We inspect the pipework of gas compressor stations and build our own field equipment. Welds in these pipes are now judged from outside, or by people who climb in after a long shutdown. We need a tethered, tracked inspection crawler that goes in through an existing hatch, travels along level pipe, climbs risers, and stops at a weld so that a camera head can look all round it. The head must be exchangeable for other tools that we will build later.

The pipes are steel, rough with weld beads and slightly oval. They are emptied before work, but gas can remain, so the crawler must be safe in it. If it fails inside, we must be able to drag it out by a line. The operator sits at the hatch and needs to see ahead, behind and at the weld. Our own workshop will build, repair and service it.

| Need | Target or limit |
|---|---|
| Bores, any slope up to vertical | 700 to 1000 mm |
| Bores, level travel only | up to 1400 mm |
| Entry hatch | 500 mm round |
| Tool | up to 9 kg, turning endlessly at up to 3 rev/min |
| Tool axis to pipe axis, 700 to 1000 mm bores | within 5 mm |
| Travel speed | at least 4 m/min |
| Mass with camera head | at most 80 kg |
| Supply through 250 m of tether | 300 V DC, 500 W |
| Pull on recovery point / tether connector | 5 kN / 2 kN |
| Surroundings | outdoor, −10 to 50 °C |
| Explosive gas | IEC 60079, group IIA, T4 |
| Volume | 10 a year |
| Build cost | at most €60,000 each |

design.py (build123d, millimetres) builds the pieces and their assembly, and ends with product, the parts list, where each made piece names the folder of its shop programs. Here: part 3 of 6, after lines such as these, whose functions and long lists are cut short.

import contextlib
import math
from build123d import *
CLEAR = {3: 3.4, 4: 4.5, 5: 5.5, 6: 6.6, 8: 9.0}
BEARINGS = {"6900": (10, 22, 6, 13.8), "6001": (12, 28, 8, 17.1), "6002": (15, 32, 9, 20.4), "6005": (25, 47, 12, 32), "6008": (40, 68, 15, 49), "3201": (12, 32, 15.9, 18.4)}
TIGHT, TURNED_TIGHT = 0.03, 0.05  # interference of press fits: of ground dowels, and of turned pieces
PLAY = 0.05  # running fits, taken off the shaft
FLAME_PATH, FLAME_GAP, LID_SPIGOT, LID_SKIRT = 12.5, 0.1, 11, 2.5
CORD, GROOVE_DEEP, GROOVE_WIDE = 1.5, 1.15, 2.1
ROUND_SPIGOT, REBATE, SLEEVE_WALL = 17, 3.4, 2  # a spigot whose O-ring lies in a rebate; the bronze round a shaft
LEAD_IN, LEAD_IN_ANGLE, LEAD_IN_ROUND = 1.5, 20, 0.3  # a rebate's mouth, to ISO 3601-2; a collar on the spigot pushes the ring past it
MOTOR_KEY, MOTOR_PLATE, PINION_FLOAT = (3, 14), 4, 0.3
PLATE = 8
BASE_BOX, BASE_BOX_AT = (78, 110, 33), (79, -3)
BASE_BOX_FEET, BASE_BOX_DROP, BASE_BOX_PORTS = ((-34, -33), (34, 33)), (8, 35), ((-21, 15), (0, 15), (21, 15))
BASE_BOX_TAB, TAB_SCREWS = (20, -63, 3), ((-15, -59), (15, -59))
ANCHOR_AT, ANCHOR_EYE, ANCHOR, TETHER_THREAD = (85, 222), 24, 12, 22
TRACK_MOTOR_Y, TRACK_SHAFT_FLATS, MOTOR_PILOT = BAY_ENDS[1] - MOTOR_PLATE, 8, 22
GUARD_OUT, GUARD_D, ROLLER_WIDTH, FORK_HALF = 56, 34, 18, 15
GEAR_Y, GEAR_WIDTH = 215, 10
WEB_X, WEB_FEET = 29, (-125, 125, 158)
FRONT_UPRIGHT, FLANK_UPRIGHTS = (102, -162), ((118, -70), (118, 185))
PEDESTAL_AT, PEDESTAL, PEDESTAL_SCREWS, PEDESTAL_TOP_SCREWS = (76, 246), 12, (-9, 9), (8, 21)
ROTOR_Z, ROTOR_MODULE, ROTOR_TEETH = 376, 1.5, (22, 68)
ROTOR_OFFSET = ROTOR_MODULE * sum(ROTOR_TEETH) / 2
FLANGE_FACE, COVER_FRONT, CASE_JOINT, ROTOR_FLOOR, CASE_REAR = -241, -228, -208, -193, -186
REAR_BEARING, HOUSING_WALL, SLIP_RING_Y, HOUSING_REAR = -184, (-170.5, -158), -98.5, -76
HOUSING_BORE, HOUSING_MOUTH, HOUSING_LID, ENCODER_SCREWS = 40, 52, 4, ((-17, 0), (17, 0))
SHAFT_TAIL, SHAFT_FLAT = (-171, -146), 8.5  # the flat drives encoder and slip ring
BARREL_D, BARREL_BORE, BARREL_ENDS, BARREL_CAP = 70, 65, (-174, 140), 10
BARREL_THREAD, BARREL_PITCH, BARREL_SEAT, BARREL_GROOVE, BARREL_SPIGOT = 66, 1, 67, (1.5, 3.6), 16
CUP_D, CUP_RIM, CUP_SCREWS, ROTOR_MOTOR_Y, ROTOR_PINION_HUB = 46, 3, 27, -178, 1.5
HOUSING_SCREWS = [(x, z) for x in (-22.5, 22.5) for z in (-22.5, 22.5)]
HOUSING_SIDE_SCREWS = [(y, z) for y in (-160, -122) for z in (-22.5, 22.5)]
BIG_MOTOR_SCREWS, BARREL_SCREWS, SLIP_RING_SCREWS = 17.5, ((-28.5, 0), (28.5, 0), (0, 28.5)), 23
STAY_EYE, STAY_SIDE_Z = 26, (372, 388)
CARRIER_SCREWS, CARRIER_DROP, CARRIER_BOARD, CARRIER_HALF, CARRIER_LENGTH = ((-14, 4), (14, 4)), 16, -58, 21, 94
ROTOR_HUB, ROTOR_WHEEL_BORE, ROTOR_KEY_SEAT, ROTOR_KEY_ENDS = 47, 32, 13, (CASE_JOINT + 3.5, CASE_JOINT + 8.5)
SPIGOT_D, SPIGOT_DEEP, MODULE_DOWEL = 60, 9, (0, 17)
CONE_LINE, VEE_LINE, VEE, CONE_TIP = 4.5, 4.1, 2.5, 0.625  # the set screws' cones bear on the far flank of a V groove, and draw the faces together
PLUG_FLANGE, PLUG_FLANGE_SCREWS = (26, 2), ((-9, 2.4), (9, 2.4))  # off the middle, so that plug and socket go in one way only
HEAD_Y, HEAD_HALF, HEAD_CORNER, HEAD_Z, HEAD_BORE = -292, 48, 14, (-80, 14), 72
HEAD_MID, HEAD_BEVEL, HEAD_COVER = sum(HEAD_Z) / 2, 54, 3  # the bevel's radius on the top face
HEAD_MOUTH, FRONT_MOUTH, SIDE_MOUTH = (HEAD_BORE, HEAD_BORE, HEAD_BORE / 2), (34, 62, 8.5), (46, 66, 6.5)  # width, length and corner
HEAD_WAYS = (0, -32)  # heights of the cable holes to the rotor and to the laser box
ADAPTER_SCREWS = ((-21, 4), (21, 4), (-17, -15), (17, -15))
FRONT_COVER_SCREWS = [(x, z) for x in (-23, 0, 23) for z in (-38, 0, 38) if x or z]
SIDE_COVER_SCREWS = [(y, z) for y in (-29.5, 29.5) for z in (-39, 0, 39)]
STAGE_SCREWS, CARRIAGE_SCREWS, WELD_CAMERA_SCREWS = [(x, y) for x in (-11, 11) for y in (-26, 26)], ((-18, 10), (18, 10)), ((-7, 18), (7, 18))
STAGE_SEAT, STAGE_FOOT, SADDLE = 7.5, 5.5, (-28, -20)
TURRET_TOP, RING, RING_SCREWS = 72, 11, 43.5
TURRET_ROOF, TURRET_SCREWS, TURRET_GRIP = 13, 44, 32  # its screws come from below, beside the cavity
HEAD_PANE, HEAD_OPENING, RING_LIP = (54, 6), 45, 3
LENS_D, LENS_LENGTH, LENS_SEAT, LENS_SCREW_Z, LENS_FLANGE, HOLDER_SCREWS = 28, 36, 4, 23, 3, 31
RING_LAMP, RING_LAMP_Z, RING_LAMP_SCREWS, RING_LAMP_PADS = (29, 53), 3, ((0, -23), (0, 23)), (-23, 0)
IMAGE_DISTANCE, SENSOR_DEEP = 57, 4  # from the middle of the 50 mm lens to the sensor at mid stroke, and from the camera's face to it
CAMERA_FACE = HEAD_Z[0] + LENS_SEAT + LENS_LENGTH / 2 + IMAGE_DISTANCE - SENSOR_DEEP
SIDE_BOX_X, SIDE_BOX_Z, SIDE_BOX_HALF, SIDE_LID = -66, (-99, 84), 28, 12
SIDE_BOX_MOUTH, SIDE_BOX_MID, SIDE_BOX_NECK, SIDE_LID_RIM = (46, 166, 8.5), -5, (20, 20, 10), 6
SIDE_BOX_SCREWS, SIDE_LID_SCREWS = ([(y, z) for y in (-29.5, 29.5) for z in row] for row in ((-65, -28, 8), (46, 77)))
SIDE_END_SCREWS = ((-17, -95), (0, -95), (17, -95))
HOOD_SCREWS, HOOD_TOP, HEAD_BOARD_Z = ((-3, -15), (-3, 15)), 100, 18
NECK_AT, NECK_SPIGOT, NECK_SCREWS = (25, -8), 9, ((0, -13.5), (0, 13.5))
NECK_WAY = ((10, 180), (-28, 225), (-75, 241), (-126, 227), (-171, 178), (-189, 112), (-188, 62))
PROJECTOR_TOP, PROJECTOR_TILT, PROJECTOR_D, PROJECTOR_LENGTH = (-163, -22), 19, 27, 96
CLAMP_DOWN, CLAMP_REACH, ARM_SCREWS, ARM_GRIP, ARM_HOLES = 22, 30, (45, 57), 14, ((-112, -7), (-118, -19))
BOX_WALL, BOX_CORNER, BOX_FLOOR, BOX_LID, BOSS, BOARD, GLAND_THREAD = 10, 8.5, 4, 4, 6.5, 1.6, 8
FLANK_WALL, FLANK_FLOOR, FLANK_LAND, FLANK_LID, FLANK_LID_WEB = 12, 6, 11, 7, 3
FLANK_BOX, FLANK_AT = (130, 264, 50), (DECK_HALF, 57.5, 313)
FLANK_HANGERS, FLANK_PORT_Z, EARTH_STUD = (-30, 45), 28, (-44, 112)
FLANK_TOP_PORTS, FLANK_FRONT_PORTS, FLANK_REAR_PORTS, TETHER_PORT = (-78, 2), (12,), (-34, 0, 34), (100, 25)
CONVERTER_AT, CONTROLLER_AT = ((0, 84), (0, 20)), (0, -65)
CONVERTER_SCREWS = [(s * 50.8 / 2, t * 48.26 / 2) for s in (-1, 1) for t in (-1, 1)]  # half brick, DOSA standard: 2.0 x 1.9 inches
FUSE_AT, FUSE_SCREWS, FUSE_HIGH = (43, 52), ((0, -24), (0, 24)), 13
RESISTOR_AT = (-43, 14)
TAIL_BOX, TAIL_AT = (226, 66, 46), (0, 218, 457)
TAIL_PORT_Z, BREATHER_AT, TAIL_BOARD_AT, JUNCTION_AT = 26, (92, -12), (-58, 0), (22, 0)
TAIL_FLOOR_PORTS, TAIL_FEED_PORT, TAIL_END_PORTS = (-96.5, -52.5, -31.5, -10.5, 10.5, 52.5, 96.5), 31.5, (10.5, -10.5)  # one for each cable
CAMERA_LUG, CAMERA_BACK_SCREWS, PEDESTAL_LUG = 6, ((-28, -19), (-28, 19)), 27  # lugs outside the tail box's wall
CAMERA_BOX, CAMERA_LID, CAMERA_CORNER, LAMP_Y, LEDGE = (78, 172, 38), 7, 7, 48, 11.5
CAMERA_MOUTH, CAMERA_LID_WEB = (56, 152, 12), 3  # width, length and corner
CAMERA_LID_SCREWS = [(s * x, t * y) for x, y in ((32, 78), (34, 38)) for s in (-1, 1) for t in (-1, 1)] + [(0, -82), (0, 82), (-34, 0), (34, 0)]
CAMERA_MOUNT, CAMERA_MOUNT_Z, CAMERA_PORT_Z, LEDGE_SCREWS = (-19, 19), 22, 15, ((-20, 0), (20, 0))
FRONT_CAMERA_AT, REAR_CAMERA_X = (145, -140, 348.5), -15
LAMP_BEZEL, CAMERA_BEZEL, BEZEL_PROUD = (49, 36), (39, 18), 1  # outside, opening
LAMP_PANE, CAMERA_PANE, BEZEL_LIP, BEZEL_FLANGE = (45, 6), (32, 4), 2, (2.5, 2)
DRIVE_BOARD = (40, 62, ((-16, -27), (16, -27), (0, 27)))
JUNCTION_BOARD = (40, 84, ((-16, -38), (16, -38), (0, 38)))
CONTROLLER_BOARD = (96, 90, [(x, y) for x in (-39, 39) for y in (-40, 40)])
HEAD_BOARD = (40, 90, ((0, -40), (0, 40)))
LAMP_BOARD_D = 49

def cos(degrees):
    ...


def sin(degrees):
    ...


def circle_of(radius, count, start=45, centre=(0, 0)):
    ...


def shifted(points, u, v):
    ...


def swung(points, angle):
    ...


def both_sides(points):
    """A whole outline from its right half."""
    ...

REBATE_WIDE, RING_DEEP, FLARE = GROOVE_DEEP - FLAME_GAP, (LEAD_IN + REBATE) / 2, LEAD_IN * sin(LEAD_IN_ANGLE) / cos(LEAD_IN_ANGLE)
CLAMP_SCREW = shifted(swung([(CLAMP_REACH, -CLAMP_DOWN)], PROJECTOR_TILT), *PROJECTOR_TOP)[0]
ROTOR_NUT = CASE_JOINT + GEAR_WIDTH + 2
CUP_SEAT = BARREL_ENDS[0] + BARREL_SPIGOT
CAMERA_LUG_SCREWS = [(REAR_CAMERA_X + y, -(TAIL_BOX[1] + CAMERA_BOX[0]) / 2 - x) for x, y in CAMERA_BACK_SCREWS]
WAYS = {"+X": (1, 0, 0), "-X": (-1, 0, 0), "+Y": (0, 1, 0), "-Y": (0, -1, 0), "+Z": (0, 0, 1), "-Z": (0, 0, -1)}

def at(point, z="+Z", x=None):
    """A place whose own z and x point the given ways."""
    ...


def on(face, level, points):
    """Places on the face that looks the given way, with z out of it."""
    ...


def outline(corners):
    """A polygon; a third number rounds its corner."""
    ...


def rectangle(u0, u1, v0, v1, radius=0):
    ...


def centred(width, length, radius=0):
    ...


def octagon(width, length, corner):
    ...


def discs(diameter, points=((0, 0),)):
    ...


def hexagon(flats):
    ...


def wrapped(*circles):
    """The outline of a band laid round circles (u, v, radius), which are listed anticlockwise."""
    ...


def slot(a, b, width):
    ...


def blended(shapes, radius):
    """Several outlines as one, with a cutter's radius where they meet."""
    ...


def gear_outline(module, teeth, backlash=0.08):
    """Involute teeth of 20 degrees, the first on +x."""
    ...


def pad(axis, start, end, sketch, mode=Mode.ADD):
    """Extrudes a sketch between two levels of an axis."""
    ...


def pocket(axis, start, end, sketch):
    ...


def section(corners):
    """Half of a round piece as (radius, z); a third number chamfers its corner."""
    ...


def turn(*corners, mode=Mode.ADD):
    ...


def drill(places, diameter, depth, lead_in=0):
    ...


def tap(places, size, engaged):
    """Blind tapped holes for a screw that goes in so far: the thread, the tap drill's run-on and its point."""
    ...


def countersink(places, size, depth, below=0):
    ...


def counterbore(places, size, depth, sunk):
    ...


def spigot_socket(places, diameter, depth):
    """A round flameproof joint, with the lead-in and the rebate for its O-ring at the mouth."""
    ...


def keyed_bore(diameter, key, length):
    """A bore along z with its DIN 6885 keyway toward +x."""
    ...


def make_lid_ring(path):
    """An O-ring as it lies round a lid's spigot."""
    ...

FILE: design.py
def make_rotor_housing():
    """Between the webs: the rear bearing and, behind a wall with the shaft's flame sleeve, the flameproof room of encoder and slip ring."""
    nose = CASE_REAR - 2
    with BuildPart() as part:
        pad("Y", CASE_REAR, HOUSING_REAR, centred(2 * WEB_X, 2 * WEB_X))
        pad("Y", nose, CASE_REAR, discs(51 - PLAY))
        drill(on("-Y", nose, [(0, 0)]), 20 + 2 * SLEEVE_WALL, HOUSING_REAR - nose)
        drill(on("-Y", nose, [(0, 0)]), HOUSING_BORE, HOUSING_WALL[0] - nose)
        drill(on("-Y", nose, [(0, 0)]), BEARINGS["6005"][1], REAR_BEARING + BEARINGS["6005"][2] + 0.1 - nose, 0.5)  # seat H7, into which the bearing slides with its shaft
        drill(on("+Y", HOUSING_REAR, [(0, 0)]), HOUSING_BORE, HOUSING_REAR - HOUSING_WALL[1])
        spigot_socket(on("+Y", HOUSING_REAR, [(0, 0)]), HOUSING_MOUTH, HOUSING_REAR - SLIP_RING_Y)
        tap(on("-Y", CASE_REAR, HOUSING_SCREWS), 4, 9)
        tap(on("+Y", HOUSING_REAR, HOUSING_SCREWS), 4, 8)
        tap(on("+Y", HOUSING_WALL[1], ENCODER_SCREWS), 3, 5)
        tap(on("+Y", SLIP_RING_Y, circle_of(SLIP_RING_SCREWS, 3, 90)), 3, 5)
        for face, level in (("+X", WEB_X), ("-X", -WEB_X)):
            tap(on(face, level, HOUSING_SIDE_SCREWS), 5, 8)
    return part.part


def make_rotor_housing_lid():
    """With the one gland for slip ring and encoder."""
    r, floor = HOUSING_MOUTH / 2 - FLAME_GAP, HOUSING_LID - GLAND_THREAD
    with BuildPart() as part:
        pad("Z", 0, HOUSING_LID, centred(2 * WEB_X - 1, 2 * WEB_X - 1, 4))
        turn((0, floor), (r - LID_SKIRT, floor), (r - LID_SKIRT, -ROUND_SPIGOT), (r, -ROUND_SPIGOT, 0.5), (r, -LEAD_IN), (r + REBATE_WIDE, -LEAD_IN), (r + REBATE_WIDE, 0), (0, 0))
        drill(on("+Z", HOUSING_LID, [(0, 0)]), 12, GLAND_THREAD)
        drill(on("+Z", HOUSING_LID, HOUSING_SCREWS), CLEAR[4], HOUSING_LID)
    return part.part


def make_rotor_shaft():
    """Hollow, with the socket that takes a module's spigot, its dowel hole and three set screws."""
    bearing, floor, wheel = CASE_JOINT - BEARINGS["6008"][2], FLANGE_FACE + SPIGOT_DEEP + 0.5, (ROTOR_WHEEL_BORE - PLAY) / 2
    recess = floor + PLUG_FLANGE[1]
    with BuildPart() as part:
        turn((6, recess), (PLUG_FLANGE[0] / 2, recess), (PLUG_FLANGE[0] / 2, floor), (SPIGOT_D / 2, floor), (SPIGOT_D / 2, FLANGE_FACE, 1.5), (43, FLANGE_FACE, 1), (43, COVER_FRONT - 1, 0.5), (22.5, COVER_FRONT - 1), (22.5, bearing, 0.5), (20, bearing),
             (20, CASE_JOINT - 0.3, 0.5), (wheel, CASE_JOINT - 0.3), (wheel, ROTOR_NUT - 0.7, 0.3), (13.9, ROTOR_NUT - 0.7), (13.9, ROTOR_NUT + 2.5), (15, ROTOR_NUT + 2.5), (15, REAR_BEARING, 1), (12.5, REAR_BEARING), (12.5, SHAFT_TAIL[0], 0.5), (10, SHAFT_TAIL[0]), (10, SHAFT_TAIL[1], 0.5), (6, SHAFT_TAIL[1]))
        pocket("X", SHAFT_FLAT, 11, rectangle(-10, 10, HOUSING_WALL[1] + 0.3, SHAFT_TAIL[1]))
        tap(on("-Z", recess, PLUG_FLANGE_SCREWS), 3, 6)
        pocket("X", ROTOR_KEY_SEAT, 17, slot(*[(0, z) for z in ROTOR_KEY_ENDS], 5))
        drill(on("-Z", floor, [(MODULE_DOWEL[0], -MODULE_DOWEL[1])]), 5.1, 6, 1.2)
        drill([at((x, y, FLANGE_FACE + CONE_LINE), (x, y, 0), "+Z") for x, y in circle_of(43, 3, 90)], 5, 14)
    return part.part


def make_rotor_wheel():
    with BuildPart() as part:
        pad("Z", 2, GEAR_WIDTH + 2, gear_outline(ROTOR_MODULE, ROTOR_TEETH[1]))
        pad("Z", 0, 2, discs(ROTOR_HUB))
        keyed_bore(ROTOR_WHEEL_BORE, 5, GEAR_WIDTH + 2)
        drill(on("+Z", GEAR_WIDTH + 2, circle_of(35, 12, 15)), 12, GEAR_WIDTH)
    return part.part


def make_lock_nut():
    """DIN 981 KM6."""
    with BuildPart() as part:
        turn((15, 0), (22.5, 0, 1.5), (22.5, 7), (15, 7))
        pocket("Z", 0, 7, Sketch([outline(swung([(20.5, -2.5), (24, -2.5), (24, 2.5), (20.5, 2.5)], a)) for a in range(0, 360, 90)]))
    return part.part


def make_slip_ring():
    """z = 0 is the face of its three lugs, between which the encoder's lead passes."""
    holes = circle_of(SLIP_RING_SCREWS, 3, -90)
    with BuildPart() as part:
        turn((6.1, -46), (17, -46, 1), (17, 3), (0, 3), (0, -30), (6.1, -30))
        pad("Z", 0, 3, wrapped(*[(*p, 2.8) for p in holes]))
        drill(on("+Z", 3, holes), CLEAR[3], 3)
    return part.part

def flatted_bore(start, end):
    """Takes the rotor shaft's tail with its flat."""
    r, flat = 10 + PLAY / 2, SHAFT_FLAT + PLAY / 2
    a, b = (flat, math.sqrt(r**2 - flat**2)), (flat, -math.sqrt(r**2 - flat**2))
    pocket("Z", start, end, Face(Wire([Edge.make_three_point_arc(a, (-r, 0), b), Edge.make_line(b, a)])))


def make_encoder():
    with BuildPart() as part:
        turn((13.2, 0), (19.95, 0), (19.95, 8), (13.2, 8))
        pocket("Z", 3, 8, discs(7, ENCODER_SCREWS))
        drill(on("+Z", 3, ENCODER_SCREWS), CLEAR[3], 3)
    return part.part


def make_encoder_hub():
    with BuildPart() as part:
        pad("Z", 0.5, 8, discs(26))
        flatted_bore(0, 8)
    return part.part


def make_slip_ring_rotor():
    """Its driver cup sits on the flat of the rotor shaft."""
    with BuildPart() as part:
        turn((0, -3.5), (12, -3.5), (12, 1.3), (5.9, 1.3), (5.9, 17.4, 0.5), (0, 17.4))
        flatted_bore(-3.5, 0.1)
    return part.part


def barrel_spigot(start, way):
    """What is screwed into the barrel, from its shoulder to its end: a land, the O-ring's groove and the thread M66x1."""
    land, floor, thread = BARREL_SEAT / 2 - PLAY, BARREL_SEAT / 2 - GROOVE_DEEP, BARREL_THREAD / 2
    near, far, end = (start + way * z for z in (*BARREL_GROOVE, BARREL_SPIGOT))
    return [(land, start), (land, near), (floor, near), (floor, far), (thread, far), (thread, end, 0.7)]


def make_barrel_flange():
    """The barrel's flameproof end shield; z = 0 lies on the gear case."""
    deep, end, nose, floor = BARREL_ENDS[0] - CASE_REAR, CUP_SEAT - CASE_REAR, ROTOR_NUT + 1 - CASE_REAR, ROTOR_MOTOR_Y - MOTOR_PLATE - 0.3 - CASE_REAR
    seat, pilot = 5 + SLEEVE_WALL, (45 - PLAY) / 2
    with BuildPart() as part:
        turn((seat, nose), (pilot, nose, 0.5), (pilot, 0), (38, 0), (38, deep, 1), *barrel_spigot(deep, 1), (CUP_D / 2, end, 0.5), (CUP_D / 2, floor), (seat, floor))
        tap(on("+Z", end, circle_of(CUP_SCREWS, 4)), 3, 7)
        tap(on("-Z", 0, [(x, -z) for x, z in BARREL_SCREWS]), 4, 9)
    return part.part


def make_motor_cup():
    """Holds the rotor's motor from inside the barrel, so that no screw passes the end shield."""
    r, seat, pilot = (CUP_D - PLAY) / 2, CUP_SEAT - ROTOR_MOTOR_Y, (MOTOR_PILOT + PLAY) / 2
    with BuildPart() as part:
        turn((pilot, -MOTOR_PLATE), (r, -MOTOR_PLATE, 0.5), (r, seat), (31, seat), (31, seat + CUP_RIM), (21.25, seat + CUP_RIM, 0.5), (21.25, 0), (pilot, 0, 0.3))
        countersink(on("-Z", -MOTOR_PLATE, circle_of(BIG_MOTOR_SCREWS, 4)), 4, MOTOR_PLATE)
        drill(on("-Z", seat, circle_of(CUP_SCREWS, 4)), CLEAR[3], CUP_RIM)
    return part.part


def barrel_section(thread):
    """The tube's section, with the given diameter where it is threaded."""
    length = BARREL_ENDS[1] - BARREL_ENDS[0]
    end = [(BARREL_D / 2, 0), (BARREL_SEAT / 2 + 0.5, 0), (BARREL_SEAT / 2, 0.8), (BARREL_SEAT / 2, 4), (thread / 2, 4 + (BARREL_SEAT - thread) / 2), (thread / 2, BARREL_SPIGOT + 2), (BARREL_BORE / 2, BARREL_SPIGOT + 2.1)]
    return [*end, *[(r, length - z) for r, z in reversed(end)]]


def make_barrel():
    """Tube, threaded M66x1, right hand in front and left hand behind: turned alone, it draws flange and cap home without twisting the leads.
    Eleven turns engage at each end, and bear 3 MPa of shear under the 3.5 kN of the test pressure. The threads are"""
    with BuildPart() as part:
        turn(*barrel_section(BARREL_THREAD))
    return part.part


def make_barrel_cap():
    """Its boss rests in the stay, and a pin spanner holds it by two holes; z = 0 is the barrel's end."""
    boss, top = (STAY_EYE - PLAY) / 2, BARREL_CAP + PLATE
    with BuildPart() as part:
        turn((6, top), (boss, top, 0.5), (boss, BARREL_CAP), (BARREL_D / 2, BARREL_CAP, 1), (BARREL_D / 2, 0), *barrel_spigot(0, -1), (6, -BARREL_SPIGOT))
        drill(on("+Z", BARREL_CAP, circle_of(25, 2, 45)), 5, 5)
        tap(on("-Z", -BARREL_SPIGOT, CARRIER_SCREWS), 3, 6)
    return part.part


def make_board_carrier():
    """An angle on the barrel's cap for the rotor's drive board."""
    with BuildPart() as part:
        pad("X", -CARRIER_HALF, CARRIER_HALF, outline([(-2, 0), (CARRIER_DROP + 3, 0, 6), (CARRIER_DROP + 3, -CARRIER_LENGTH), (CARRIER_DROP, -CARRIER_LENGTH), (CARRIER_DROP, -3, 3), (-2, -3)]))
        drill(on("+Z", 0, CARRIER_SCREWS), CLEAR[3], 3)
        pocket("Z", -3, 0, rectangle(-6, 6, -3, 6))
        drill(on("-Y", CARRIER_DROP, shifted(swung(DRIVE_BOARD[2], 180), 0, CARRIER_BOARD)), 3, 3)
    return part.part


def make_barrel_stay():
    """Carries the barrel's weight only."""
    axis = ROTOR_Z + ROTOR_OFFSET
    top = axis + STAY_EYE / 2 + 6
    with BuildPart() as part:
        pad("Y", -PLATE / 2, PLATE / 2, outline(both_sides([(WEB_X, 366), (WEB_X, 396, 4), (17, top, 12)])))
        drill(on("-Y", -PLATE / 2, [(0, axis)]), STAY_EYE, PLATE, 0.5)
        drill(on("+Z", top, [(0, 0)]), 4, 7)
        for face, level in (("+X", WEB_X), ("-X", -WEB_X)):
            tap(on(face, level, [(0, z) for z in STAY_SIDE_Z]), 4, 8)
    return part.part


# ---------------------------------------------------------------- optical head
def make_module_adapter():
    """The head's half of the module flange."""
    r, collar, recess = (SPIGOT_D - PLAY) / 2, HEAD_Y + HEAD_HALF - FLANGE_FACE, SPIGOT_DEEP - PLUG_FLANGE[1]
    with BuildPart() as part:
        turn((6, collar), (40, collar, 0.5), (40, 0), (r, 0), (r, VEE_LINE - VEE), (r - VEE + 0.5, VEE_LINE - 0.5), (r - VEE + 0.5, VEE_LINE + 0.5), (r, VEE_LINE + VEE), (r, SPIGOT_DEEP, 1),
             (PLUG_FLANGE[0] / 2, SPIGOT_DEEP), (PLUG_FLANGE[0] / 2, recess), (6, recess))
        tap(on("+Z", recess, PLUG_FLANGE_SCREWS), 3, 6)
        countersink(on("+Z", SPIGOT_DEEP, [(x, -z) for x, z in ADAPTER_SCREWS]), 4, SPIGOT_DEEP - collar)
        drill(on("+Z", SPIGOT_DEEP, [(MODULE_DOWEL[0], -MODULE_DOWEL[1])]), 5 - TIGHT, SPIGOT_DEEP - collar)
    return part.part


def make_module_plug():
    """Its potted shell closes the head's cable hole with a flame path."""
    inner = HEAD_Y + HEAD_BORE / 2 - FLANGE_FACE
    with BuildPart() as part:
        turn((0, inner), ((12 - PLAY) / 2, inner), ((12 - PLAY) / 2, SPIGOT_DEEP), (4, SPIGOT_DEEP), (4, SPIGOT_DEEP + 3.5, 0.8), (0, SPIGOT_DEEP + 3.5))
        pad("Z", SPIGOT_DEEP - PLUG_FLANGE[1], SPIGOT_DEEP, discs(PLUG_FLANGE[0] - 0.2))
        countersink(on("+Z", SPIGOT_DEEP, PLUG_FLANGE_SCREWS), 3, PLUG_FLANGE[1])
    return part.part


def make_module_socket():
    """Its potted shell closes the shaft's bore with a flame path."""
    with BuildPart() as part:
        turn((0, 0), ((12 - PLAY) / 2, 0), ((12 - PLAY) / 2, 20, 0.5), (0, 20))
        pad("Z", 0, PLUG_FLANGE[1], discs(PLUG_FLANGE[0] - 0.2))
        drill(on("-Z", 0, [(0, 0)]), 8.3, 4)
        countersink(on("-Z", 0, PLUG_FLANGE_SCREWS), 3, PLUG_FLANGE[1])
    return part.part


def make_head_body():
    """A flameproof case: each of its openings takes a spigot and has an O-ring, and all its screw holes are blind or lie beside the cavity."""
    low, high = HEAD_Z
    openings = (("Y", -HEAD_HALF, FRONT_MOUTH, HEAD_MID), ("X", HEAD_HALF, SIDE_MOUTH, HEAD_MID), ("X", -HEAD_HALF, SIDE_BOX_NECK, HEAD_WAYS[1]))
    with BuildPart() as part:
        pad("Z", low, high, octagon(2 * HEAD_HALF, 2 * HEAD_HALF, HEAD_CORNER))
        turn((HEAD_BEVEL, high), (HEAD_BEVEL + 6, high), (HEAD_BEVEL + 6, high - 6), mode=Mode.SUBTRACT)
        pocket("Z", low, high, discs(HEAD_BORE - 1))
        drill(on("+Z", high, [(0, 0)]) + on("-Z", low, [(0, 0)]), HEAD_BORE, LID_SPIGOT + 0.5)
        for level in (low, high - GROOVE_DEEP):
            pocket("Z", level, level + GROOVE_DEEP, groove_round(HEAD_MOUTH))
        for axis, level, mouth, z in openings:
            inward = -math.copysign(1, level)
            pocket(axis, level, level + 28 * inward, centred(*mouth).moved(Pos(0, z)))
            pocket(axis, level, level + GROOVE_DEEP * inward, groove_round(mouth).moved(Pos(0, z)))
        tap(on("-Y", -HEAD_HALF, shifted(FRONT_COVER_SCREWS, 0, HEAD_MID)), 3, 5)
        tap(on("+X", HEAD_HALF, shifted(SIDE_COVER_SCREWS, 0, HEAD_MID)), 3, 5)
        tap(on("+Y", HEAD_HALF, ADAPTER_SCREWS), 4, 8)
        tap(on("-X", -HEAD_HALF, SIDE_BOX_SCREWS), 3, 6)
        tap(on("-Z", low, circle_of(RING_SCREWS, 8, 22.5)), 3, 5)
        drill(on("+Y", HEAD_HALF, [(0, HEAD_WAYS[0])]), 12, 14)
        drill(on("-Z", low, circle_of(TURRET_SCREWS, 4)), CLEAR[4], high - low)
        drill(on("-Z", low, circle_of(TURRET_SCREWS, 4)), 8, high - low - TURRET_GRIP)
    return part.part


def make_head_front_cover():
    with BuildPart() as part:
        pad("Z", 0, HEAD_COVER, octagon(56, 86, 3))
        lid_spigot(FRONT_MOUTH)
        countersink(on("+Z", HEAD_COVER, FRONT_COVER_SCREWS), 3, HEAD_COVER)
    return part.part


def make_head_side_cover():
    """Carries the focus stage on its inner face, in blind holes."""
    with BuildPart() as part:
        pad("Z", 0, HEAD_COVER, centred(68, 90, 3))
        lid_spigot(SIDE_MOUTH, 2, STAGE_SEAT)
        tap(on("-Z", -STAGE_SEAT, STAGE_SCREWS), 3, 4.5)
        countersink(on("+Z", HEAD_COVER, SIDE_COVER_SCREWS), 3, HEAD_COVER)
    return part.part


def make_turret():
    """Four screws hold it down, with 1.2 kN each at the test pressure."""
    spigot, seat, inside = HEAD_BORE / 2 - FLAME_GAP, HEAD_Z[1], HEAD_BORE / 2 - 2
    with BuildPart() as part:
        turn((inside, seat - LID_SPIGOT), (spigot, seat - LID_SPIGOT, 0.3), (spigot, seat), (HEAD_HALF - 0.2, seat), (HEAD_HALF - 0.2, seat + 13, 0.8), (46, seat + 13), (46, TURRET_TOP, 1),
             (0, TURRET_TOP), (0, TURRET_TOP - TURRET_ROOF), (inside, TURRET_TOP - TURRET_ROOF))
        tap(on("-Z", seat, circle_of(TURRET_SCREWS, 4)), 4, 8)
        drill(on("+Z", TURRET_TOP, [NECK_AT]), NECK_SPIGOT, TURRET_ROOF)
        tap(on("+Z", TURRET_TOP, [*HOOD_SCREWS, *shifted(NECK_SCREWS, *NECK_AT)]), 3, 5)
    return part.part


def make_lens_holder():
    """Inside the window ring. It holds the lens still while the camera moves to focus, and cools the ring lamp."""
    r, body, rim, nose, top = LENS_D / 2, HEAD_PANE[0] / 2 + PLAY, LID_SPIGOT + LENS_FLANGE, RING_LIP + HEAD_PANE[1] - RING + 0.1, 32
    with BuildPart() as part:
        turn((r - 2, nose), (r, nose), (r, RING_LAMP_Z), (body, RING_LAMP_Z, 0.5), (body, LID_SPIGOT), (35, LID_SPIGOT), (35, rim), (r + 5, rim), (r + 5, top, 0.5), (r, top, 0.5), (r, LENS_SEAT), (r - 2, LENS_SEAT))
        drill(on("+Z", rim, circle_of(HOLDER_SCREWS, 4)), CLEAR[3], LENS_FLANGE)
        drill(on("+Z", rim, RING_LAMP_SCREWS), 3, rim)
        drill(on("+Z", rim, [RING_LAMP_PADS]), 7, rim)
        drill(on("-Y", -r - 5, [(0, LENS_SCREW_Z)]), 4, 6)
    return part.part


def make_window_ring():
    """The pane is cemented in from inside, on a lip; z = 0 lies on the head's underside."""
    spigot, seat = HEAD_BORE / 2 - FLAME_GAP, HEAD_PANE[0] / 2 + 0.1
    with BuildPart() as part:
        turn((HEAD_OPENING / 2, -RING, 2), (HEAD_HALF, -RING, 1), (HEAD_HALF, 0), (spigot, 0), (spigot, LID_SPIGOT, 0.3), (seat, LID_SPIGOT, 0.5), (seat, RING_LIP - RING), (HEAD_OPENING / 2, RING_LIP - RING))
        countersink(on("-Z", -RING, circle_of(RING_SCREWS, 8, 22.5)), 3, RING)
        tap(on("+Z", LID_SPIGOT, circle_of(HOLDER_SCREWS, 4)), 3, 5)
    return part.part


def make_ring_lamp():
    """Six LEDs round the lens light the weld."""
    with BuildPart() as part:
        pad("Z", 0, BOARD, discs(RING_LAMP[1]) - discs(RING_LAMP[0]))
        drill(on("+Z", BOARD, RING_LAMP_SCREWS), 3.2, BOARD)
    return part.part


def make_focus_stage():
    """A miniature screw stage with its motor and encoder."""
    with BuildPart() as part:
        pad("Z", -10, 0, centred(30, 61, 2))
        pad("Y", -10, 30, outline(both_sides([(7.5, -15), (5, -10)])))
        counterbore(on("-Z", -10, STAGE_SCREWS), 3, 10, 10 - STAGE_FOOT)
    return part.part


def make_focus_carriage():
    with BuildPart() as part:
        pad("Z", -20, -10.1, rectangle(-21.5, 21.5, -2, 22))
        pocket("Y", -2, 22, outline(both_sides([(7.65, -15.1), (5.1, -10)])))
        drill(on("-Z", -20, CARRIAGE_SCREWS), 3, 8)
    return part.part


def make_camera_saddle():
    """Sets the weld camera on the head's axis, at the lens's image distance."""
    top = CAMERA_FACE - HEAD_MID
    with BuildPart() as part:
        pad("Z", *SADDLE, outline(both_sides([(22, 2, 2), (22, 18, 2), (13, top, 2)])))
        drill(on("+Z", SADDLE[1], CARRIAGE_SCREWS), CLEAR[3], SADDLE[1] - SADDLE[0])
        tap(on("+Y", top, shifted(WELD_CAMERA_SCREWS, 0, STAGE_SEAT - HEAD_HALF)), 3, 7)
    return part.part


def make_weld_camera():
    """A 29 mm cube camera with a foot and without a lens mount, its sensor toward -y."""
    with BuildPart() as part:
        pad("Y", 0, 30, centred(29, 29, 2))
        pad("Y", 0, 3, rectangle(-11.5, 11.5, 0, 22, 2))
        pocket("Y", 0, SENSOR_DEEP, discs(22))
        drill(on("+Y", 3, WELD_CAMERA_SCREWS), CLEAR[3], 3)
    return part.part


def side_box_outline():
    return blended([rectangle(-SIDE_BOX_HALF, SIDE_BOX_HALF, *SIDE_BOX_Z)] + [discs(7.5, [p]) for p in SIDE_BOX_SCREWS + SIDE_LID_SCREWS], 2.7)


def make_laser_box():
    """The long flat box on the head's side, for the laser's board; a spigot joins their cavities. Six of its lid's screws run on into the head."""
    floor, middle, way = -HEAD_HALF - BOX_FLOOR, Pos(0, SIDE_BOX_MID), [(0, HEAD_WAYS[1])]
    with BuildPart() as part:
        pad("X", SIDE_BOX_X, -HEAD_HALF, side_box_outline())
        pad("X", -HEAD_HALF, LID_SPIGOT - HEAD_HALF, discs(SIDE_BOX_NECK[0] - 2 * FLAME_GAP, way))
        pocket("X", SIDE_BOX_X, floor, centred(*SIDE_BOX_MOUTH).moved(middle))
        pocket("X", SIDE_BOX_X, SIDE_BOX_X + GROOVE_DEEP, groove_round(SIDE_BOX_MOUTH).moved(middle))
        tap(on("-X", SIDE_BOX_X, [*SIDE_LID_SCREWS, *SIDE_END_SCREWS]), 3, 8)
        drill(on("-X", SIDE_BOX_X, SIDE_BOX_SCREWS), CLEAR[3], -HEAD_HALF - SIDE_BOX_X)
        bosses = shifted(HEAD_BOARD[2], 0, HEAD_BOARD_Z)
        pad("X", floor - BOSS, floor, discs(7, bosses))
        tap(on("-X", floor - BOSS, bosses), 3, 4.5)
        drill(on("-X", floor, way), 12, BOX_FLOOR + LID_SPIGOT)
    return part.part


def make_laser_box_lid():
    top, middle = SIDE_BOX_X - SIDE_LID, Pos(0, SIDE_BOX_MID)
    with BuildPart() as part:
        pad("X", SIDE_BOX_X - SIDE_LID_RIM, SIDE_BOX_X, side_box_outline())
        pad("X", top, SIDE_BOX_X, rectangle(-22.5, 22.5, *SIDE_BOX_Z))
        pad("X", SIDE_BOX_X, SIDE_BOX_X + LID_SPIGOT, (round_mouth(SIDE_BOX_MOUTH, -FLAME_GAP) - round_mouth(SIDE_BOX_MOUTH, -FLAME_GAP - 2)).moved(middle))
        pocket("X", top + 4, SIDE_BOX_X, outline([(-18.5, -84, 6.5), (18.5, -84, 6.5), (18.5, 66, 6.5), (-9, 66, 6.5), (-9, 36, 2), (-18.5, 36, 6.5)]))
        drill(on("+X", SIDE_BOX_X, SIDE_BOX_SCREWS + SIDE_LID_SCREWS), CLEAR[3], SIDE_LID_RIM)
        countersink(on("-X", top, SIDE_END_SCREWS), 3, SIDE_LID)
        tap(on("-X", top, [(ARM_Y, z) for z in ARM_SCREWS]), 3, 6)
    return part.part


ARM_Y = NECK_AT[1] - 5 - PLATE / 2


def make_head_hood():
    """Bridges from the turret to the top of the laser box, where it is wider; no opening lies under it."""
    left, step = SIDE_BOX_X - 2, 4 - HEAD_HALF
    half = [(left, -27, 9), (step, -27, 1.5), (step + 7, -22, 8), (8, -22, 9)]
    with BuildPart() as part:
        pad("Z", TURRET_TOP, HOOD_TOP, outline([*half, *[(x, -y, r) for x, y, r in reversed(half)]]))
        pocket("Z", TURRET_TOP, SIDE_BOX_Z[1], rectangle(-80, -HEAD_HALF, -30, 30))
        pocket("Z", TURRET_TOP, HOOD_TOP - 4, rectangle(-44, -10, -18, 18, 6.5))
        counterbore(on("+Z", HOOD_TOP, HOOD_SCREWS), 3, HOOD_TOP - TURRET_TOP, 3)
    return part.part


def make_projector_arm():
    root = SIDE_BOX_X - SIDE_LID
    end = shifted(swung([(-11, 12, 2), (-11, -12, 2), (9, -12, 5)], PROJECTOR_TILT), *CLAMP_SCREW)
    with BuildPart() as part:
        pad("Y", -PLATE / 2, PLATE / 2, outline([(root, 40), (root, 62), (root - 21, 61, 2), (-132, -21, 7), *end]))
        drill(on("-Y", -PLATE / 2, [CLAMP_SCREW, *ARM_HOLES]), CLEAR[5], PLATE)  # the upper two draw the projector in for small pipes
        counterbore(on("-X", root - 32, [(0, z) for z in ARM_SCREWS]), 3, 32, 32 - ARM_GRIP)
    return part.part


def make_projector_clamp():
    """Its one screw sets the projector's slant; two set screws hold the tube."""
    with BuildPart() as part:
        pad("Z", -10, 10, blended([discs(35), rectangle(0, CLAMP_REACH + 7, -5, 5)], 3.2))
        drill(on("+Z", 10, [(0, 0)]), PROJECTOR_D, 20)
        drill(on("-Y", -5, [(CLAMP_REACH, 0)]), 5, 10)
        drill(on("-Y", -17.5, [(0, -4.5), (0, 4.5)]), 4, 6)
    return part.part


def make_projector_tube():
    """z = 0 is its upper end, where the gooseneck screws in."""
    r, end = (PROJECTOR_D - PLAY) / 2, -PROJECTOR_LENGTH
    with BuildPart() as part:
        turn((7, end), (r, end, 1), (r, end + 20), (r - 0.6, end + 20), (r - 0.6, end + 21.3), (r, end + 21.3), (r, -12), (15, -12), (15, 0, 1), (11, 0), (11, -11), (10.25, -11), (10.25, end + 3), (7, end + 3))
    return part.part


def make_gooseneck():
    """A corrugated steel hose with a potted, spigoted fitting at the turret and a threaded one at the projector; it lies in y = 0."""
    x, foot, ribs = NECK_AT[0], TURRET_TOP, 100
    slant = Pos(PROJECTOR_TOP[0], 0, PROJECTOR_TOP[1]) * Rot(0, -PROJECTOR_TILT, 0)
    spigot, flats = NECK_SPIGOT / 2 - FLAME_GAP, Solid.extrude(hexagon(18).moved(Pos(0, 0, 8)), (0, 0, 17))
    ferrule = [(10, 5), (10, 8), (8.8, 8), (8.8, 26, 0.8), (7, 26), (7, 44), (8.5, 44), (8.5, 56, 1), (0, 56)]
    path = Edge.make_spline([(x, 0, foot + 52), *[(u, 0, v) for u, v in NECK_WAY], (slant * Pos(0, 0, 52)).position], [(0, 0, 1), (sin(PROJECTOR_TILT), 0, -cos(PROJECTOR_TILT))])
    hoops = [Wire.make_circle(5.8 - 0.6 * (k % 2), Plane(path @ (k / ribs / 2), (0, 1, 0), path % (k / ribs / 2))) for k in range(2 * ribs + 1)]
    with BuildPart() as part:
        add(Solid.revolve(section([(0, -TURRET_ROOF), (spigot, -TURRET_ROOF, 0.3), (spigot, 0), (16.8, 0), (16.8, 3), (10, 3), *ferrule]), 360, Axis.Z).fuse(flats).moved(Pos(x, 0, foot)))
        drill(on("+Z", foot + 3, shifted(NECK_SCREWS, x, 0)), CLEAR[3], 3)
        add([Solid.make_loft(hoops, True), Solid.revolve(section([(0, -8), (11, -8, 0.8), (11, 0), (13, 0), (13, 5), *ferrule]), 360, Axis.Z).fuse(flats).moved(slant)], clean=False)
    return part.part


# ---------------------------------------------------------------- boxes; each stands on z = 0 and is open toward +z
def rim_screws(size, across_width, along_length, inset=4):
    """Lid screws evenly round a box's wall, outside the O-ring."""
    w, h = size[0] / 2 - inset, size[1] / 2 - inset
    spread = lambda half, count: [-half + 2 * half * k / (count - 1) for k in range(count)]
    return [(x, y) for x in (-w, w) for y in spread(h, along_length)] + [(x, y) for x in spread(w, across_width)[1:-1] for y in (-h, h)]


BASE_BOX_SCREWS, FLANK_SCREWS, TAIL_SCREWS = rim_screws(BASE_BOX, 3, 4), rim_screws(FLANK_BOX, 6, 9, 5), rim_screws(TAIL_BOX, 5, 2)


def far_end(width, length, start, thick=BOX_WALL):
    """A box's floor from a line across it to its +y end."""
    wall = width / 2 - thick
    return both_sides([(wall, start, 6.5), (wall, start - 7), (wall + 1, start - 7), (wall + 1, length / 2 - 2)])


def mouth_of(size):
    wall = FLANK_WALL if size == FLANK_BOX else BOX_WALL
    return size[0] - 2 * wall, size[1] - 2 * wall, BOX_CORNER


def round_mouth(mouth, grow):
    return centred(mouth[0] + 2 * grow, mouth[1] + 2 * grow, mouth[2] + grow)


def groove_round(mouth):
    land = FLAME_PATH - LID_SPIGOT
    return Face(round_mouth(mouth, land + GROOVE_WIDE).outer_wire(), [round_mouth(mouth, land).outer_wire()])


def ring_groove(mouth, top):
    pocket("Z", top - GROOVE_DEEP, top, groove_round(mouth))


def make_box_ring(mouth):
    return make_lid_ring(round_mouth(mouth, FLAME_PATH - LID_SPIGOT + GROOVE_WIDE / 2))


def lid_spigot(mouth, skirt=LID_SKIRT, web=0):
    pad("Z", -LID_SPIGOT, 0, round_mouth(mouth, -FLAME_GAP))
    pocket("Z", -LID_SPIGOT, -web, round_mouth(mouth, -FLAME_GAP - skirt))


def box_shell(size, lid_screws, bosses, lands=(), gland_floor=(), floor=BOX_FLOOR, land=BOX_FLOOR + BOSS, screw=(3, 6)):
    pad("Z", 0, size[2], centred(*size[:2], 3))
    pocket("Z", floor, size[2], centred(*mouth_of(size)))
    ring_groove(mouth_of(size), size[2])
    if gland_floor:
        pad("Z", floor, GLAND_THREAD, outline(gland_floor))
    for shape in (discs(7, bosses), *lands):
        pad("Z", floor, land, shape)
    tap(on("+Z", land, bosses), 3, 4.5)
    tap(on("+Z", size[2], lid_screws), *screw)


def spigot_lid(size, screws, overhang=0):
    with BuildPart() as part:
        pad("Z", 0, BOX_LID, centred(size[0] + 2 * overhang, size[1] + 2 * overhang, 3 + 2 * overhang))
        lid_spigot(mouth_of(size))
        countersink(on("+Z", BOX_LID, screws), 3, BOX_LID)
    return part.part


def make_base_box_lid():
    return spigot_lid(BASE_BOX, BASE_BOX_SCREWS, 2)


def make_flank_box_lid():
    with BuildPart() as part:
        pad("Z", 0, FLANK_LID, centred(*FLANK_BOX[:2], 3))
        lid_spigot(mouth_of(FLANK_BOX), web=FLANK_LID_WEB)
        counterbore(on("+Z", FLANK_LID, FLANK_SCREWS), 4, FLANK_LID, 4)
    return part.part


def make_tail_box_lid():
    return spigot_lid(TAIL_BOX, TAIL_SCREWS)


BASE_BOARD_AT = (0, -5)


def make_base_box():
    with BuildPart() as part:
        box_shell(BASE_BOX, BASE_BOX_SCREWS, shifted(DRIVE_BOARD[2], *BASE_BOARD_AT), gland_floor=far_end(*BASE_BOX[:2], 17))
        half, end, thick = BASE_BOX_TAB
        pad("Z", 0, thick, blended([centred(*BASE_BOX[:2], 3), rectangle(-half, half, end, 0, 1.5)], 5.2))
        drill(on("+Z", thick, TAB_SCREWS), CLEAR[3], thick)
        tap(on("-Z", 0, BASE_BOX_FEET), 4, 8)
        drill(on("-Z", 0, [BASE_BOX_DROP]), 12, GLAND_THREAD)
        drill(on("+Y", BASE_BOX[1] / 2, BASE_BOX_PORTS), 12, BOX_WALL + 5)
    return part.part


def make_flank_box():
    """Its -x side is on top in the product."""
    width, length, _ = FLANK_BOX
    with BuildPart() as part:
        heat_sink = outline(far_end(width, length, -9, FLANK_WALL))
        box_shell(FLANK_BOX, FLANK_SCREWS, shifted(CONTROLLER_BOARD[2], *CONTROLLER_AT), [heat_sink], floor=FLANK_FLOOR, land=FLANK_LAND, screw=(4, 7))
        tap(on("+Z", FLANK_LAND, [p for place in CONVERTER_AT for p in shifted(CONVERTER_SCREWS, *place)] + [EARTH_STUD, RESISTOR_AT] + shifted(FUSE_SCREWS, *FUSE_AT)), 3, 4.5)
        tap(on("-Z", 0, [(-z, y - FLANK_AT[1]) for z in FLANK_HANGERS for _, y in FLANK_UPRIGHTS]), 4, 8)
        drill(on("-X", -width / 2, [(y, FLANK_PORT_Z) for y in FLANK_TOP_PORTS]), 16, FLANK_WALL)
        drill(on("-X", -width / 2, [TETHER_PORT]), TETHER_THREAD, FLANK_WALL)
        drill(on("-Y", -length / 2, [(x, FLANK_PORT_Z) for x in FLANK_FRONT_PORTS]), 16, FLANK_WALL)
        drill(on("+Y", length / 2, [(x, FLANK_PORT_Z) for x in FLANK_REAR_PORTS]), 16, FLANK_WALL)
    return part.part


def make_tail_box():
    """Its -y side is on top in the product."""
    high = TAIL_BOX[1] / 2
    with BuildPart() as part:
        boards, wall = (shifted(swung(DRIVE_BOARD[2], 90), *TAIL_BOARD_AT), shifted(swung(JUNCTION_BOARD[2], 90), *JUNCTION_AT)), high - BOX_WALL
        tab = both_sides([(3.6, 12.4, 3.4), (3.6, wall, 5.5), (10, wall), (10, wall + 1)])
        tabs = [outline(shifted(swung(tab, a), bosses[0][0], 0)) for bosses in boards for a in (0, 180)]
        box_shell(TAIL_BOX, TAIL_SCREWS, sum(boards, []), tabs, swung(far_end(TAIL_BOX[1], TAIL_BOX[0], 82), -90))
        lug = lambda half, long: both_sides([(half + 6, high - 1), (half + 6, high), (half, high, 5.2), (half, high + long, 4)])
        seat = PEDESTAL_AT[1] - PEDESTAL / 2 - TAIL_AT[1]
        for x in (-PEDESTAL_AT[0], PEDESTAL_AT[0]):
            pad("Z", seat - PLATE, seat, outline(shifted(lug(8, PEDESTAL_LUG), x, 0)))
            drill(on("+Z", seat, [(x, high + y) for y in PEDESTAL_TOP_SCREWS]), 5, PLATE)
        pad("Z", 0, CAMERA_LUG, outline(shifted(swung(lug(25, 17), 180), REAR_CAMERA_X, 0)))
        drill(on("-Z", 0, CAMERA_LUG_SCREWS), CLEAR[4], CAMERA_LUG)
        drill(on("-X", -TAIL_BOX[0] / 2, [(y, TAIL_PORT_Z) for y in TAIL_END_PORTS]), 12, BOX_WALL + 1)
        drill(on("+Y", high, [(x, TAIL_PORT_Z) for x in TAIL_FLOOR_PORTS]), 12, BOX_WALL + BOX_CORNER)
        drill(on("+Y", high, [(TAIL_FEED_PORT, TAIL_PORT_Z)]), 16, BOX_WALL)
        drill(on("-Z", 0, [BREATHER_AT]), 12, GLAND_THREAD)
    return part.part


def make_breather():
    with BuildPart() as part:
        turn((0, -GLAND_THREAD), (6, -GLAND_THREAD, 0.6), (6, 0), (12, 0), (12, 12, 1.5), (0, 12))
        pocket("Z", 10.5, 12, Sketch([slot(*swung([(x, -y), (x, y)], -40), 2) for x, y in ((-6, 3), (-2, 6), (2, 6), (6, 3))]))
    return part.part


def make_angle_plug(size=16):
    """A flameproof elbow connector: its thread points to -z, its barrel to +x."""
    r = size / 2
    barrel = section([(0, -r - 1), (r + 1, -r - 1, 2), (r + 1, 14), (r + 2.5, 14), (r + 2.5, 30), (r + 1, 30), (r + 1, 44), (r + 2, 44), (r + 2, 54), (r, 54), (r, 62, 1.5), (0, 62)])
    with BuildPart() as part:
        turn((0, -8), (r, -8, 0.6), (r, 0), (r + 3, 0), (r + 3, 4, 0.5), (r - 1, 4), (r - 1, r + 8), (0, r + 8))
        add(Solid.revolve(barrel, 360, Axis.Z).moved(at((0, 0, r + 8), "+X")))
    return part.part


def make_tether_connector():
    """The bulkhead connector into which the reel's tether plugs."""
    r = TETHER_THREAD / 2
    with BuildPart() as part:
        turn((0, -22), (r - 1, -22, 1), (r - 1, -ANCHOR), (r, -ANCHOR), (r, 0), (r + 4, 0), (r + 4, 6, 1), (r + 2, 6), (r + 2, 26, 0.8), (r - 0.5, 26), (r - 0.5, 12), (0, 12))
    return part.part


def make_brake_resistor():
    """TO-247, on the flank box's floor."""
    with BuildPart() as part:
        pad("Z", 0, 3.5, rectangle(-8, 8, -15, 6, 0.5))
        drill(on("+Z", 3.5, [(0, 0)]), CLEAR[3], 3.5)
    return part.part


def make_earth_lug():
    with BuildPart() as part:
        pad("Z", 0, 1.5, wrapped((0, 0, 3.5), (0, -9, 2)))
        drill(on("+Z", 1.5, [(0, 0)]), 3.2, 1.5)
    return part.part


def make_fuse_holder():
    """In the 300 V line, ahead of both converters."""
    with BuildPart() as part:
        pad("Z", 0, 3.5, centred(14, 56, 2))
        pad("Z", 3.5, FUSE_HIGH, centred(14, 40, 1))
        drill(on("+Z", 3.5, FUSE_SCREWS), CLEAR[3], 3.5)
    return part.part


def make_converter():
    """A half-brick DC/DC module."""
    with BuildPart() as part:
        pad("Z", 0, 3.5, centred(61, 58, 2))
        pad("Z", 3.5, 12.7, centred(42, 58, 1))
        drill(on("+Z", 3.5, CONVERTER_SCREWS), CLEAR[3], 3.5)
    return part.part


def camera_ports():
    return [at((0, s * CAMERA_BOX[1] / 2, CAMERA_PORT_Z), (0, s, 0)) for s in (1, -1)]


def make_camera_box():
    width, length, deep = CAMERA_BOX
    with BuildPart() as part:
        pad("Z", 0, deep, octagon(width, length, CAMERA_CORNER))
        pocket("Z", deep - LEDGE, deep, centred(*CAMERA_MOUTH))
        ring_groove(CAMERA_MOUTH, deep)
        pocket("Z", 6, deep, centred(31, *CAMERA_MOUTH[1:]))
        tap(on("+Z", deep, CAMERA_LID_SCREWS), 3, 6)
        tap(on("+Z", deep - LEDGE, [p for y in (-LAMP_Y, 0, LAMP_Y) for p in shifted(LEDGE_SCREWS, 0, y)]), 3, 4.5)
        tap(on("-X", -width / 2, [(y, CAMERA_MOUNT_Z) for y in CAMERA_MOUNT]), 4, 8)
        tap(on("-Z", 0, CAMERA_BACK_SCREWS), 4, 10)
        drill(camera_ports(), 12, 12)
    return part.part

def make_camera_lid():
    with BuildPart() as part:
        pad("Z", 0, CAMERA_LID, octagon(*CAMERA_BOX[:2], CAMERA_CORNER))
        lid_spigot(CAMERA_MOUTH, 2, CAMERA_LID_WEB)
        top = lambda points: on("+Z", CAMERA_LID, points)
        for y, (outside, _) in ((-LAMP_Y, LAMP_BEZEL), (0, CAMERA_BEZEL), (LAMP_Y, LAMP_BEZEL)):
            drill(top([(0, y)]), outside, CAMERA_LID + CAMERA_LID_WEB)
            drill(on("-Z", -CAMERA_LID_WEB, [(0, y)]), outside + BEZEL_FLANGE[0], BEZEL_FLANGE[1])
        drill(top(CAMERA_LID_SCREWS), CLEAR[3], CAMERA_LID)
        drill(top(CAMERA_LID_SCREWS), 6.2, 3)
    return part.part


def bezel(outside, opening, pane):
    """Goes into the lid from inside, and the pane into it, so that pressure seats them on flange and lip; each has over 10 mm of cement. z = 0 is the lid's face."""
    r, flange, inside, seat, low = outside / 2 - PLAY, (outside + BEZEL_FLANGE[0]) / 2 - PLAY, pane[0] / 2 + 0.1, BEZEL_PROUD - BEZEL_LIP, -CAMERA_LID - CAMERA_LID_WEB
    with BuildPart() as part:
        turn((inside, low, 0.3), (flange, low), (flange, low + BEZEL_FLANGE[1]), (r, low + BEZEL_FLANGE[1]), (r, BEZEL_PROUD, 0.6), (opening / 2, BEZEL_PROUD, 1), (opening / 2, seat), (inside, seat))
    return part.part


def make_lamp_bezel():
    return bezel(*LAMP_BEZEL, LAMP_PANE)


def make_camera_bezel():
    return bezel(*CAMERA_BEZEL, CAMERA_PANE)


def make_drive_camera():
    """A board camera with an M12 lens; z = 0 is its board's underside."""
    with BuildPart() as part:
        pad("Z", 0, BOARD, centred(48, 30, 2))
        pad("Z", -10, 0, centred(26, 26, 2))
        turn((0, BOARD), (8, BOARD), (8, 7), (7, 7), (7, 13, 0.5), (4, 13), (0, 12))
        drill(on("+Z", BOARD, LEDGE_SCREWS), 3.2, BOARD)
    return part.part


def make_reflector():
    with BuildPart() as part:
        turn((4.5, 0), (6.5, 0), (9, 9), (8.2, 9))
    return part.part


def bare_board(size):
    with BuildPart() as part:
        pad("Z", 0, BOARD, centred(*size[:2], 2))
        drill(on("+Z", BOARD, size[2]), 3.2, BOARD)
    return part.part


def make_drive_board():
    return bare_board(DRIVE_BOARD)


def make_junction_board():
    return bare_board(JUNCTION_BOARD)


def make_controller_board():
    return bare_board(CONTROLLER_BOARD)


def make_head_board():
    return bare_board(HEAD_BOARD)


def make_lamp_board():
    with BuildPart() as part:
        pad("Z", 0, BOARD, discs(LAMP_BOARD_D))
        drill(on("+Z", BOARD, LEDGE_SCREWS), 3.2, BOARD)
    return part.part


# ---------------------------------------------------------------- the copies, in the order in which they are fitted
# Bushes, lip seals and journals are drawn at their nominal size; the bought part's oversize, or k5, gives their press fit
# "glue" is epoxy on windows, soles and felt, the wear strips' own adhesive, retaining compound on the bevel pinions and the can's plug, and silicone on the cable bush;
# the gear cases' lids and the potted fittings are closed against water with flange sealant
# Each lift's drive is listed at its slide, so its couples run backward, from the nuts to the motor that turns them
PLACES, BODIES, JOINS, JOINTS, LOOPS, COUPLES, DRIVES, SPRINGS, STOPS, FOLLOWERS, CABLES = {}, {"base": []}, [], [], [], [], [], [], [], [], []
BENCH, STEPS = [Location()], [[]]


def point(*local):
    return [round(v, 3) for v in (BENCH[-1] * Pos(*local)).position]


def heading(local):
    return [round(v, 6) for v in (BENCH[-1] * Pos(*WAYS.get(local, local))).position - BENCH[-1].position]


@contextlib.contextmanager
def within(place):
    """What follows is measured from this place."""
    BENCH.append(BENCH[-1] * place)
    yield
    BENCH.pop()


@contextlib.contextmanager
def group(name, come, travel):
    """What follows is built aside, and then put in as one."""
    STEPS.append([])
    yield
    steps = STEPS.pop()
    STEPS[-1] += [{"group": name, "steps": steps}, {"put": ["@" + name], "from": heading(come), "travel": travel}]


def copy(piece, place, body):
    PLACES.setdefault(piece, []).append(BENCH[-1] * place)
    name = f"{piece}-{len(PLACES[piece])}"
    BODIES.setdefault(body, []).append(name)
    return name


def put(names, come, travel):
    STEPS[-1].append({"put": names, "from": heading(come), "travel": travel} if STEPS[-1] else {"put": names})
    return names


def by_way(*moves):
    """The last step takes several straight moves, from its place outward."""
    STEPS[-1][-1] = {"put": STEPS[-1][-1]["put"], "path": [heading(move) for move in moves]}


def fit(piece, place, body, come="+Z", travel=40, **joins):
    """One copy; press="Link-1" and the like name what it is joined to."""
    (name,) = put([copy(piece, place, body)], come, travel)
    JOINS.extend([name, other, kind] for kind, other in joins.items())
    return name


def fit_all(piece, places, body, travel=12):
    """Copies that each go in along their own z."""
    ways = {}
    for place in places:
        ways.setdefault(tuple(round(v, 6) for v in Plane(place).z_dir), []).append(copy(piece, place, body))
    return [name for come, names in ways.items() for name in put(names, come, travel)]


def screws(head, size, length, places, body, locked=False):
    return fit_all(f"{head} screw M{size}x{length}" + " with thread lock" * locked, places, body, length + 2)


def bearing(number, place, outer_body, inner_body, come, travel, shaft=None, seat=None):
    outer, inner = put([copy(f"Bearing {number} outer ring", place, outer_body), copy(f"Bearing {number} inner ring", place, inner_body)], come, travel)
    JOINS.extend([ring, other, "press"] for ring, other in ((inner, shaft), (outer, seat)) if other)
    return outer, inner


def joint(name, kind, parent, body, where, axis, **more):
    JOINTS.append({"name": name, "type": kind, "on": parent, "moves": body, "at": point(*where), "axis": heading(axis), **more})


WASHER, HEAVY_WASHER = (8.4, 16, 1.6), (8.4, 21, 4)


def drive_board(place, body, spaced=False):
    holes = [place * Pos(x, y, 0) for x, y in DRIVE_BOARD[2]]
    if spaced:
        fit_all("Board spacer", [hole * Pos(0, 0, -3) for hole in holes], body)
    fit_all("Drive board", [place], body, 50)
    screws("Button", 3, 8 if spaced else 6, [hole * Pos(0, 0, BOARD) for hole in holes], body)


def wall_roller(name, piece, place, fork, parent):
    """A roller in its fork; the place's z is the axle and its x points out of the fork."""
    with within(place):
        with group(name, "+X", 50):
            roller = fit(piece, Location(), name)
            fit("Roller bush", Pos(0, 0, -ROLLER_WIDTH / 2), name, "+Z", 20, press=roller)
        fit("Dowel 8x30", Pos(0, 0, -FORK_HALF), parent, "+Z", 32, press=fork)
        joint(name, "hinge", parent, name, (0, 0, 0), "+Z")
